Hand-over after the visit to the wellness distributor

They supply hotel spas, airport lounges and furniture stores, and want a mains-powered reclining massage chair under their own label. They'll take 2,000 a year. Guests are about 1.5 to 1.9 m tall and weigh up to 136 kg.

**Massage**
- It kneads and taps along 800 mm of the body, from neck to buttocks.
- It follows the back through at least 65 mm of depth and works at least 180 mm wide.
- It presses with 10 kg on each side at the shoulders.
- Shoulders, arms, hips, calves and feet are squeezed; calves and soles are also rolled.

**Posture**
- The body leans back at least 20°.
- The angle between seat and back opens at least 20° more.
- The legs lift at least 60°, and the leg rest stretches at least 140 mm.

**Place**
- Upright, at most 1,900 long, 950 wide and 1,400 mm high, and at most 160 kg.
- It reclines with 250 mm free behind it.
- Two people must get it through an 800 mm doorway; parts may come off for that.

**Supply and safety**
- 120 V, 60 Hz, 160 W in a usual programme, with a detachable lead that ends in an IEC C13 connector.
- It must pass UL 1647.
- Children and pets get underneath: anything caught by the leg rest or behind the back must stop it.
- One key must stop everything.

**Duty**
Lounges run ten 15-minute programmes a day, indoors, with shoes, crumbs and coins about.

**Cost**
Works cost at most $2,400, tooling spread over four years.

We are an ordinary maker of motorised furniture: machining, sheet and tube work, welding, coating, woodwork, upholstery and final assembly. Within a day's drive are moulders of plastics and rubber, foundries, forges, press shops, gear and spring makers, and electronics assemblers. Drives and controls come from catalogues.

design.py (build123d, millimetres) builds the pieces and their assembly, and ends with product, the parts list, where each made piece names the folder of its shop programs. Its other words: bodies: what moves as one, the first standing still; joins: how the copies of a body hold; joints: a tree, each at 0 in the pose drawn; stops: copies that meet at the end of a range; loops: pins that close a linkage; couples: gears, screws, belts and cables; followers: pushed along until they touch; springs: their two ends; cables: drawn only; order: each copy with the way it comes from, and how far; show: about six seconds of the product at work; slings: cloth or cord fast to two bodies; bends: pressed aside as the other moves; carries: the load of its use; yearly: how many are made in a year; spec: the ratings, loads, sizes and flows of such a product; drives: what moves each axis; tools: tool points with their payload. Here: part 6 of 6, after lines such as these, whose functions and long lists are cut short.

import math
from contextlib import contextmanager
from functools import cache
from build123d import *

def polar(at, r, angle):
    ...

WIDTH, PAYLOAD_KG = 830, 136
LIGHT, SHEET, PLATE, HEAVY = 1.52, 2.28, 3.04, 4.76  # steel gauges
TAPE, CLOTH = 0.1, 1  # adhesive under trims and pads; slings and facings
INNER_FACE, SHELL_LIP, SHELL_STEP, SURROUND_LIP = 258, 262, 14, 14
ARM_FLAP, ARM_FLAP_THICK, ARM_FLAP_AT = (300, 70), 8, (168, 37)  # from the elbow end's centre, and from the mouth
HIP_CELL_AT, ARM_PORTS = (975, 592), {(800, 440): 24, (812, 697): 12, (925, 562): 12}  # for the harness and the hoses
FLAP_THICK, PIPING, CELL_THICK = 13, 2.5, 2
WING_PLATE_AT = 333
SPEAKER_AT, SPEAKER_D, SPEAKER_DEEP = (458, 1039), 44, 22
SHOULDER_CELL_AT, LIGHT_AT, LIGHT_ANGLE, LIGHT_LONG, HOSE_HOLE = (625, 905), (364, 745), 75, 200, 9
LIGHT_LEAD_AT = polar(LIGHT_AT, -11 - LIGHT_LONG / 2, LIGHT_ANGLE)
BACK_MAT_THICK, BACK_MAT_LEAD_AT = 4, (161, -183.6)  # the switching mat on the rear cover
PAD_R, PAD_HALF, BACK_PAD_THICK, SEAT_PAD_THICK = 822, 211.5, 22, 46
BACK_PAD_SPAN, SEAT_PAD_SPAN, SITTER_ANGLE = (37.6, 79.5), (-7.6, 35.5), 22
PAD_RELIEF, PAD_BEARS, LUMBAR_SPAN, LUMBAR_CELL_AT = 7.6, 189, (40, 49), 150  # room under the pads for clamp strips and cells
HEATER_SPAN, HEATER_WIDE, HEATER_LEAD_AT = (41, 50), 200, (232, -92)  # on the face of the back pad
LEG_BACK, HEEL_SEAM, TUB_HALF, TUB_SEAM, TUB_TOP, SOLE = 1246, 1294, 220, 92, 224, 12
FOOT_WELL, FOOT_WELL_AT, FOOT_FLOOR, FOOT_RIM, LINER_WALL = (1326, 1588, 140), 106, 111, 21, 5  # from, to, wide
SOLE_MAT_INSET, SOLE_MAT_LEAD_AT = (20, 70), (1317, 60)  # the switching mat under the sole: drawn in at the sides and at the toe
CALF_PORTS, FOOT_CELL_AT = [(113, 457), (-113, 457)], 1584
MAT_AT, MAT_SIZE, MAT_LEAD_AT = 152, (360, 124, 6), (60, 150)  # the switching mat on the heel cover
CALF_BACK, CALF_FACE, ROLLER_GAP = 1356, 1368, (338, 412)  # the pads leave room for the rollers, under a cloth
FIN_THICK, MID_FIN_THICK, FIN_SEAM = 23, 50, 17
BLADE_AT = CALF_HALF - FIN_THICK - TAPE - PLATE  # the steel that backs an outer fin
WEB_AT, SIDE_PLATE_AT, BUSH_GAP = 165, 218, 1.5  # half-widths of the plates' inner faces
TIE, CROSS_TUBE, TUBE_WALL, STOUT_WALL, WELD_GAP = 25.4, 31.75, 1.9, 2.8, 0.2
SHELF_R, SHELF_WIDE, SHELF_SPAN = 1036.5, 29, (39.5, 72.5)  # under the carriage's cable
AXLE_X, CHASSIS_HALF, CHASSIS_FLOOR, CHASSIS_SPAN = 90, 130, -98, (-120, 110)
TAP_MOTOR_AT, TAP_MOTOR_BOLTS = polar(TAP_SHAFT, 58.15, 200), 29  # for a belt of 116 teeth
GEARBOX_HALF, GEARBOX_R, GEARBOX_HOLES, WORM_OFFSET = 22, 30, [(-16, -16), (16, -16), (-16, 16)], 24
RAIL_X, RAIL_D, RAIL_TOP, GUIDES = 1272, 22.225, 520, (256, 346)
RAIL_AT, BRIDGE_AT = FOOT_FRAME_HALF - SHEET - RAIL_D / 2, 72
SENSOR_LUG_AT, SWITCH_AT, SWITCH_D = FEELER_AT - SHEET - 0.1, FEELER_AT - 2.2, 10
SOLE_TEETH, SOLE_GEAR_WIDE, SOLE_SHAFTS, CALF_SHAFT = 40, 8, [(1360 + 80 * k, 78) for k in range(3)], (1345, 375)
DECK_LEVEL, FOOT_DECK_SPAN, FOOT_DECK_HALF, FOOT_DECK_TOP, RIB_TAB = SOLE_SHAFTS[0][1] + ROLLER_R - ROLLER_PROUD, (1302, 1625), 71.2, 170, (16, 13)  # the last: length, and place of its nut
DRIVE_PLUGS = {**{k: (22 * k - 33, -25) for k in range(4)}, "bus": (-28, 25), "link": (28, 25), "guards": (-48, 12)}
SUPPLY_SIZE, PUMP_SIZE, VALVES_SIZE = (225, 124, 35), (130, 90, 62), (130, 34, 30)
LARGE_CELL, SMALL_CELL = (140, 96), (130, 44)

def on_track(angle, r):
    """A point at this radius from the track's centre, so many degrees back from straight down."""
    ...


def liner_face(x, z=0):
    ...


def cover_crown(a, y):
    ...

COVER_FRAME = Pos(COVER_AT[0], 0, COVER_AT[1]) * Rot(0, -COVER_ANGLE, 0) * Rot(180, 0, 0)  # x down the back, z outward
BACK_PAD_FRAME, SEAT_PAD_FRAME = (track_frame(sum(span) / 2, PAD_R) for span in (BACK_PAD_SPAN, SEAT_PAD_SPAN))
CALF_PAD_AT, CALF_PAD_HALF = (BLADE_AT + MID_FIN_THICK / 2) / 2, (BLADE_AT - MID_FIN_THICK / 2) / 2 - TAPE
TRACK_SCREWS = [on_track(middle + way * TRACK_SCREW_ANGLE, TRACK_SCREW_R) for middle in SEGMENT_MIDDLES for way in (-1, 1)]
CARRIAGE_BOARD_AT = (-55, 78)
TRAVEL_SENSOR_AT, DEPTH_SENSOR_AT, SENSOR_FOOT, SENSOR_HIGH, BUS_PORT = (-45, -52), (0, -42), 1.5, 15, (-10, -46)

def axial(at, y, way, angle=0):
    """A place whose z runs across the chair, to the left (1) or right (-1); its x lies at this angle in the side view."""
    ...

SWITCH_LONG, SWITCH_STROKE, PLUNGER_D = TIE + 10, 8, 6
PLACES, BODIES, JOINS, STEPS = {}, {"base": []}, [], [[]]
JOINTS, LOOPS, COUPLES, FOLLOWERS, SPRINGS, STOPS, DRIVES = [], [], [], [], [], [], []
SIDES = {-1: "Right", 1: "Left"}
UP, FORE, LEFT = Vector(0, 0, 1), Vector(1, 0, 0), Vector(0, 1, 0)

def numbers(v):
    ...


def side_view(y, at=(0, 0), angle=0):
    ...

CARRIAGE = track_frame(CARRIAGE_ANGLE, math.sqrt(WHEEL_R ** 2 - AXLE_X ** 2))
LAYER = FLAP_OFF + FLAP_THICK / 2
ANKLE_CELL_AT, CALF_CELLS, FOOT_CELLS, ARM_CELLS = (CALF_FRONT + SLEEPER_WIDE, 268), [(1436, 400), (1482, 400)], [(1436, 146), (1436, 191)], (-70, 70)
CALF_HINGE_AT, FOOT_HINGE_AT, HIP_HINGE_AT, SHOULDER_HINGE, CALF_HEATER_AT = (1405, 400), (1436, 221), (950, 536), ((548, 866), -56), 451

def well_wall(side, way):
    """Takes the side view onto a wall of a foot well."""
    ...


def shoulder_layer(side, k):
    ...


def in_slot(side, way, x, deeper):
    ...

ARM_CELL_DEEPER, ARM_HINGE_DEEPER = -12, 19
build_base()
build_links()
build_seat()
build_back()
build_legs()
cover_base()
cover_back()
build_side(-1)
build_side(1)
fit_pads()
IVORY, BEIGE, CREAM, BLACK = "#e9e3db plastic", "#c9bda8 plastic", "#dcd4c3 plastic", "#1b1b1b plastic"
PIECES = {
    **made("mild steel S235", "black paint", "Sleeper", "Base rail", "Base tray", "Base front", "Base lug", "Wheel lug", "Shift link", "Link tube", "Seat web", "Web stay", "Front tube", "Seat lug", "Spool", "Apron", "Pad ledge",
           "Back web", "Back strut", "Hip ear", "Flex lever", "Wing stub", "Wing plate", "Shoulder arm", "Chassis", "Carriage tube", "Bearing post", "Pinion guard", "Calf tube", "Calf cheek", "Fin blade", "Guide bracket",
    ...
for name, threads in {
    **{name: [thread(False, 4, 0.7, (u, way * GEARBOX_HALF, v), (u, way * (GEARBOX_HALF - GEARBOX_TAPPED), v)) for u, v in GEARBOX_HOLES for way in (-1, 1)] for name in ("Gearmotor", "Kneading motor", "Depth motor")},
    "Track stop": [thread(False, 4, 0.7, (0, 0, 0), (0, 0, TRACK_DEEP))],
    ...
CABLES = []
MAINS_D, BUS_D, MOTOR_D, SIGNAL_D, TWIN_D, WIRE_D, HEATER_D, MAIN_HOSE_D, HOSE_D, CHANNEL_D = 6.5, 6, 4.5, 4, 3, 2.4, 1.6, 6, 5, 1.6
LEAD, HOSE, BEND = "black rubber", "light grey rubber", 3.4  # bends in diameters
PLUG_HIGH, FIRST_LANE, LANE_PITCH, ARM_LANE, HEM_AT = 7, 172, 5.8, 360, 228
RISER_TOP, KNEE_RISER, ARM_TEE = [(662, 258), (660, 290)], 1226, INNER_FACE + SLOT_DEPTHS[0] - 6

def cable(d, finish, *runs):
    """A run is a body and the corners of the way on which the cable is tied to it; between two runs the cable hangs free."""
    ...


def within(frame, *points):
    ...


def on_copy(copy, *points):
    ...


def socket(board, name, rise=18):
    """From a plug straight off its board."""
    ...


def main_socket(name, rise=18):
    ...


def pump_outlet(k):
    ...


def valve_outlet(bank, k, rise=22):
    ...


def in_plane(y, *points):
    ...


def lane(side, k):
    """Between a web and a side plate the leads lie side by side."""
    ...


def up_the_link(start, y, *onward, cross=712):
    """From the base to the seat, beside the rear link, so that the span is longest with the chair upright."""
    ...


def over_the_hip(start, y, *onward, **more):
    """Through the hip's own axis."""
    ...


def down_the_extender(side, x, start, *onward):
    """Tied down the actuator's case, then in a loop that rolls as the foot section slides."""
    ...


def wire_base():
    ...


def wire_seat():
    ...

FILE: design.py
def wire_back():
    hem = PAD_R - PAD_RELIEF / 2  # leads and hoses go round the liner's edge, and lie on top of it
    for side, bank in ((-1, "Valve bank-2"), (1, "Valve bank-3")):
        end = lambda y: on_copy(bank, (VALVES_SIZE[0], y, 8), (VALVES_SIZE[0] / 2, y, 8))
        cable(SIGNAL_D, LEAD, *over_the_hip(main_socket("valves", 24), lane(side, 3), *end(10)))
        cable(MAIN_HOSE_D, HOSE, *over_the_hip(pump_outlet(1 + side), lane(side, 4), *end(-10)))
        y, (x, z) = lane(side, 5.8), LIGHT_LEAD_AT
        to_the_strip = in_plane(side * (WING_PLATE_AT + SHEET + 3), polar(LIGHT_AT, -LIGHT_LONG / 2, LIGHT_ANGLE))
        cable(WIRE_D, LEAD, *over_the_hip(main_socket("lights"), y, (x, y, z), (x, side * (WING_PLATE_AT + SHEET + 4), z), *to_the_strip, cross=708))
        y, (x, z) = lane(side, 4.75), TRACK_SCREWS[10]
        behind_the_wing = [*in_plane(side * (WING_PLATE_AT + 14), (x, z), SPEAKER_AT), *in_plane(side * WING_PLATE_AT, SPEAKER_AT)]
        cable(WIRE_D, LEAD, *over_the_hip(main_socket("speakers"), y, *in_plane(y, on_track(52, 885), on_track(62, 885), (x, z)), *behind_the_wing, cross=700))
        x, z = SHOULDER_CELL_AT
        cable(HOSE_D, HOSE, ("back", *valve_outlet(bank, 4, 38), (565, side * 236, 600), *in_plane(side * 352, (565, 600), (x, z)), (x, side * liner_face(x), z)))
        round_the_hem = [*in_plane(side * HEM_AT, on_track(38, 868), on_track(38, hem)), *in_plane(side * 180, on_track(38, hem), on_track(LUMBAR_SPAN[0], hem))]
        cable(HOSE_D, HOSE, ("back", *valve_outlet(bank, 5), *in_plane(side * 220, on_track(50, 960), on_track(45, 890)), *round_the_hem))
    through_the_pad = within(BACK_PAD_FRAME, *((*HEATER_LEAD_AT, PAD_R - math.sqrt(PAD_R ** 2 - HEATER_LEAD_AT[0] ** 2) + up) for up in (3, BACK_PAD_THICK + 0.4)))
    round_the_hem = [(on_track(43.5, 900)[0], lane(-1, 1), on_track(43.5, 900)[1]), *in_plane(-HEM_AT, on_track(37.6, 860), on_track(37.6, hem)), *in_plane(HEATER_LEAD_AT[1], on_track(37.6, hem)), *through_the_pad]
    cable(TWIN_D, LEAD, *over_the_hip(main_socket("heater"), lane(-1, 1), *round_the_hem))
    to_the_mat = within(COVER_FRAME, (*BACK_MAT_LEAD_AT, cover_crown(*BACK_MAT_LEAD_AT)))
    cable(TWIN_D, LEAD, *over_the_hip(main_socket("guard", 36), lane(1, 2), *to_the_mat, cross=732))


def wire_carriage():
    board, local = lambda name, rise=18: socket("Drive board-2", name, rise), lambda *points: within(CARRIAGE, *points)
    y, loop = lane(-1, 0), (CHASSIS_HALF + SHEET + WEB_AT) / 2  # between chassis and web: 730 of it lie on the shelf in a loop of radius 30, which rolls in a cable chain that is not drawn
    runs = up_the_link(main_socket("carriage", 28), y, *in_plane(y, on_track(31, 1075)), *in_plane(loop, on_track(31, 1075), on_track(34, 1032), on_track(35.5, 1032)), cross=704)
    shelf = in_plane(loop, *(on_track(SHELF_SPAN[0] + on, SHELF_R - BUS_D / 2 - 1) for on in (0, 2)))
    cable(BUS_D, LEAD, *runs, ("back", *shelf), ("carriage", *local(*in_plane(loop, (-50, BUS_PORT[1] + 2), BUS_PORT), (BUS_PORT[0], 103, BUS_PORT[1])), *board("bus", 35)[::-1]))
    cable(MOTOR_D, LEAD, ("carriage", *board(0), *local((-162, 53, -62), (-162, -108, -62), (-60, -108, -24), (-22, -108, -24))))
    cable(MOTOR_D, LEAD, ("carriage", *board(1, 30), *local((-40, 108, -35), (19, 108, -35))))
    cable(WIRE_D, LEAD, ("carriage", *board("guards", 23), *local((-156, 90, -57), (-156, -140, -57), (-100, -140, -38)), *on_copy("Limit sensor-1", (-6, 14, 8))))
    cable(WIRE_D, LEAD, ("carriage", *board("guards", 9), *local((-116, 90, -73), (-116, 36, -73), (-50, 36, -73), (24, 36, -88), (24, -28, -88)), *on_copy("Limit sensor-2", (6, 14, 8))))
    to_tapping, to_kneading = [(-20, 12, -4), (-50, 12, -30), (TAP_MOTOR_AT[0] + 21, 12, -30)], [(-44, 0, -4), (-44, 0, -47)]
    for k, x, y, lay, onward in ((2, 52, 12, 96, to_tapping), (3, 46, 0, 88, to_kneading)):
        floor = local((DRIVE_PLUGS[k][0] + CARRIAGE_BOARD_AT[0], lay, -66), (x - 10, lay, -86), (x, y, -86), (x, y, -66))
        cable(MOTOR_D, LEAD, ("carriage", *board(k, 16), *floor), ("cradle", *local((x + 8, y, -22), (x + 8, y, -4), *onward)))


def wire_legs():
    board, bank = lambda name, rise=20: socket("Drive board-3", name, rise), lambda *points: on_copy("Valve bank-4", *points)
    riser, port = (lambda k: in_plane(CALF_PORTS[k][0], (KNEE_RISER, 240), (KNEE_RISER, 330))), lambda k: (LEG_BACK - 2, *CALF_PORTS[k])
    cable(BUS_D, LEAD, ("seat", *socket("Drive board-1", "link", 24), (1166, 70, 222), *riser(0)), ("calf", port(0), board("bus")[0]))
    y = lane(-1, 2)
    cable(MAIN_HOSE_D, HOSE, *up_the_link(pump_outlet(1), y, *in_plane(y, (1040, 280), (1150, 225)), *riser(1)), ("calf", port(1), *bank((11, 17, 12))))
    cable(SIGNAL_D, LEAD, ("calf", *board("link", 16), (1263, 57, 514), (1263, -48, 514), (1270, -48, 450)))
    cable(MOTOR_D, LEAD, ("calf", *board(0, 22), (1257, 118, 440), (1262, 40, 440), (RAIL_X, 18, 440)))
    cable(MOTOR_D, LEAD, ("calf", *board(1, 16), (1263, 96, 485), (1263, 50, 485), (1345, 50, 485), (1353.5, 7, 482)))
    x = SOLE_SHAFTS[0][0] + WORM_OFFSET
    cable(MOTOR_D, LEAD, *down_the_extender(1, 1262, board(2, 17), (1310, 60, 208), (1310, 0, 208), (x, 0, 208), (x, 0, 190)))
    loop_y, loop_top = 88, 216  # the guards' leads roll in loops of their own, and are tied at the top
    to_the_switch = [(RAIL_X, SWITCH_AT, z) for z in (loop_top, BRIDGE_AT - TIE / 2 + SWITCH_LONG)]
    to_the_mat = [(1257, loop_y, loop_top), (1257, MAT_LEAD_AT[0], loop_top), (1257, *MAT_LEAD_AT), (LEG_BACK, *MAT_LEAD_AT)]
    for x, rise, onward in ((RAIL_X, 14, to_the_switch), (1280, 10, to_the_mat)):
        cable(TWIN_D, LEAD, ("calf", *board("guards", rise), (x, 156, 436), (x, 156, 408), (x, 125, 390), (x, 28, 360), (x, 28, 150)), ("foot", (x, 28, 130), (x, 28, 98), (x, loop_y, 98), (x, loop_y, loop_top), *onward))
    y, z = MAT_LEAD_AT  # from the heel's mat on to the sole's, behind the heel guard
    cable(TWIN_D, LEAD, ("foot", (LEG_BACK, y, z - 3.2), (1295, y, z - 3.2), (1295, y, 23), (SOLE_MAT_LEAD_AT[0], y, 23), (*SOLE_MAT_LEAD_AT, SOLE)))
    for side in SIDES:
        y, face = side * (BLADE_AT - 3), CALF_FACE + TAPE + CELL_THICK / 2
        for core in (0, 2):
            before_the_actuator = [(1291.4, 51 + core, 340 + core), (1291.4, -28, 340 + core), (1275, -70, 340 + core)] * (side < 0)
            to_the_pad = [*in_plane(side * 114, (1275, 319 + core), (1306 + core, 319 + core), (1306 + core, 409 - core)), *in_plane(y, (1306 + core, 409 - core), (face + core, 409 - core), (face + core, CALF_HEATER_AT + 2 * core))]
            to_the_pad.append((face, side * (CALF_PAD_AT + 55), CALF_HEATER_AT + 2 * core))
            cable(HEATER_D, LEAD, ("calf", *(p + LEFT * 1.25 * (core - 1) for p in (*board(3, 8), Vector(1271, 52, 375))), *before_the_actuator, *to_the_pad))
        x = 4 * side - 52
        cable(HOSE_D, HOSE, ("calf", *bank((x, 17, 6), (x, 49, 6), (x, 49, -32)), *in_plane(side * 50, (1320, 445), (1312, 330), (ANKLE_CELL_AT[0] + 1, 322), (ANKLE_CELL_AT[0] + 1, ANKLE_CELL_AT[1] + SMALL_CELL[1] / 2))))
        under_the_liner = [(FOOT_CELL_AT, side * y, z) for y, z in ((28, 200), (28, 78), (FOOT_WELL_AT, 78), (FOOT_WELL_AT, DECK_LEVEL + TAPE + CLOTH))]
        cable(HOSE_D, HOSE, *down_the_extender(-1, RAIL_X + 5 * side, bank((x, -17, 6), (x, -50, 6)), (1310, -80, 200), (1310, side * 28, 200), *under_the_liner))


def channel(body, *corners):
    """A flat welded air way from one cell of a group to the next."""
    cable(CHANNEL_D, BEIGE, (body, *corners))


def link_cells():
    gap, (long, wide), slot = TAPE + CELL_THICK / 2, (size / 2 for size in SMALL_CELL), list(ARM_PORTS)[1]
    for side in SIDES:
        for way in (-1, 1):
            wall = in_slot(side, way, 0, ARM_CELL_DEEPER)
            channel("seat", (slot[0], side * ARM_TEE, slot[1]), *within(wall, (-ARM_FLAP_AT[0], 0, gap), (ARM_CELLS[0] - long, 0, gap)))
            channel("seat", *within(wall, (ARM_CELLS[0] + long, 0, gap), (ARM_CELLS[1] - long, 0, gap)))
            y, (x, z), (rear, front) = side * (BLADE_AT - gap if way > 0 else MID_FIN_THICK / 2 + gap), ANKLE_CELL_AT, CALF_CELLS
            channel("calf", (x + gap, side * (FOOT_WELL_AT + way * long), z - 14), *in_plane(y, (x + gap, z - 14), (rear[0] - 13, z - 18), (rear[0] - 13, rear[1] - long)))
            channel("calf", *in_plane(y, *((u, v + long + up) for (u, v), ups in ((rear, (0, 8)), (front, (8, 0))) for up in ups)))
            wall, (low, high), floor = well_wall(side, way) * side_view(-way * gap), FOOT_CELLS, DECK_LEVEL + TAPE + CLOTH + gap
            channel("foot", (FOOT_CELL_AT - wide, side * FOOT_WELL_AT + way * 48, floor), (1552, side * FOOT_WELL_AT + way * 48, floor + 2), *within(wall, *in_plane(0, (1505, 116), (1490, 116), (1490, low[1] - wide))))
            channel("foot", *within(wall, *in_plane(0, *((u + long + out, v) for (u, v), outs in ((low, (0, 8)), (high, (8, 0))) for out in outs))))
        x, edge, below = HIP_CELL_AT[0] + 50, HIP_CELL_AT[1] - LARGE_CELL[1] / 2, 503
        channel("seat", *((x, side * (INNER_FACE - gap - k * LAYER), z) for k, z in ((0, edge), (0, below), (1, below), (1, edge))))
        for k in range(2):
            near, far = (within(shoulder_layer(side, k + j) * axial(SHOULDER_CELL_AT, -side * gap, 1, -20), (-LARGE_CELL[0] / 2, 20, 0), (-140, 20, 0)) for j in (0, 1))
            channel("back", *near, *far[::-1])


wire_base()
wire_seat()
wire_back()
wire_carriage()
wire_legs()
link_cells()

SHOW, POSE = [], {d["joint"]: 0 for d in DRIVES}
for seconds, move in ((2, {"tilt": 45, "leg lift": 40}), (1.2, {"extension": 140, "flex": 7, "travel": 5}), (1.4, {"depth": 24, "kneading": 360, "sole rollers": 360, "calf rollers": 360}),
                      (1, {"flex": 0, "depth": 0, "tapping": 720}), (1.8, {"travel": -45, "extension": 0}), (1.5, {"tilt": 0, "leg lift": 0, "travel": 0})):
    POSE = POSE | move
    SHOW.append({"move": POSE, "seconds": seconds})

product = {
    "name": "Cyber Relax Elite 4D massage chair",
    "yearly": 2000,
    "pieces": PIECES,
    "bodies": BODIES,
    "joins": JOINS,
    "joints": JOINTS,
    "stops": STOPS,
    "loops": LOOPS,
    "couples": COUPLES,
    "followers": FOLLOWERS,
    "springs": SPRINGS,
    "bends": [[sling, copy] for sling in ("Sling-1", "Back sling-1", "Hip gusset-1") for body, copies in BODIES.items() if body.split()[-1] in ("arm", "head", "roller") for copy in copies if "stud" not in copy],
    "slings": [["Hip gusset-1", "seat", "back"]],
    "drives": DRIVES,
    # Mains: 120 V 60 Hz, 160 W in a usual programme. From the inlet, with its switch and T10A fuse in the live core, a sheathed lead of 3 x 0.75 mm2 runs from under a boot
    #   to under the supply's terminal cover; earth also goes to a stud of its own on the tray.
    # +24V: 18.8 A from the supply, against 17.8 with all six massage motors at their rated load, pump, heaters, valves, lights and tablet; the chair reclines with the massage at rest.
    #   On the main board a 10 A fuse guards each of the two motor rails, and a resettable fuse each thin branch: keypad, tablet with charger, lights, controllers, pump, heater, valves.
    #   The tablet drives the two speakers through the main board.
    # VM and VC: 24 V through one stop relay each, whose coils run through the keypad's latching stop key. VC feeds the carriage (9.5 A). VM feeds the seat and calf boards (5.5 A of massage,
    #   or 9 A of posture), the valve banks, and the pump (1.2 A) and lumbar heater (0.6 A) through one MOSFET each; so the key stops them all, and the cells vent.
    # +5V: 0.1 A from a regulator on each board, for its controller and its sensors.
    # Bus leads (2 x 1 mm2 for the motor rail and ground, +24V, RS-485): main board to seat board and on to calf board; main board to carriage board.
    #   On the main board the first has a five-way VH plug and the second a six-way one, whose last pin grounds its screen, so that they can't be swapped.
    # Motor leads (2 x 0.5 mm2, and four cores for Hall sensors and limits; Micro-Fit plugs, 5 A), each on a DRV8874 that is limited to 3 A; the worms lock, so there are no brakes:
    #   seat board: tilt, flex, leg lift; carriage board: travel, depth, tapping, kneading; calf board: extension, calf rollers, sole rollers, calf heaters.
    #   Each bridge tells its current: a rise stops a posture drive and backs it off, and that of depth finds the shoulders. The kneading motor's index tells the heads' width.
    # Guards: feeler switch and, in one loop, the mats of heel and sole to the calf board; each stops leg lift, extension and tilt, and backs them off. Limit sensors of travel and depth to the carriage board.
    #   With the body upright and the foot section drawn in, the feeler rolls on the floor below 18 degrees of leg lift: there the controller passes over it, and expects it to open and close once. The mats stay live all the way down.
    #   The deck sensor and the back's mat go to the main board: each stops tilt and flex when anything comes between deck and rear cover, and the sensor also when the cover comes too near.
    # Air: pump to four valve banks; base bank to hip and arm cells, back banks to shoulder and lumbar cells, calf bank to calf and foot cells. Flat channels join the cells of a group.
    "cables": CABLES,
    "tools": [{"on": "Massage head-1", "at": numbers(PLACES["Massage head"][0]), "payload_kg": 10},
              {"on": "Seat pad-1", "at": numbers(side_view(0, on_track(SITTER_ANGLE, PAD_R - SEAT_PAD_THICK))), "payload_kg": PAYLOAD_KG}],
    "order": STEPS[0],
    "carries": [{"on": ["Seat pad-1"], "newtons": round(PAYLOAD_KG * 9.81)}],
    "show": SHOW,
    "spec": {"size": [1710, WIDTH, 1240], "grams": 137000, "volts": 120, "watts": 160, "hot": {"Lumbar heater-1": 50, "Calf heater-1": 45, "Calf heater-2": 45}},
}
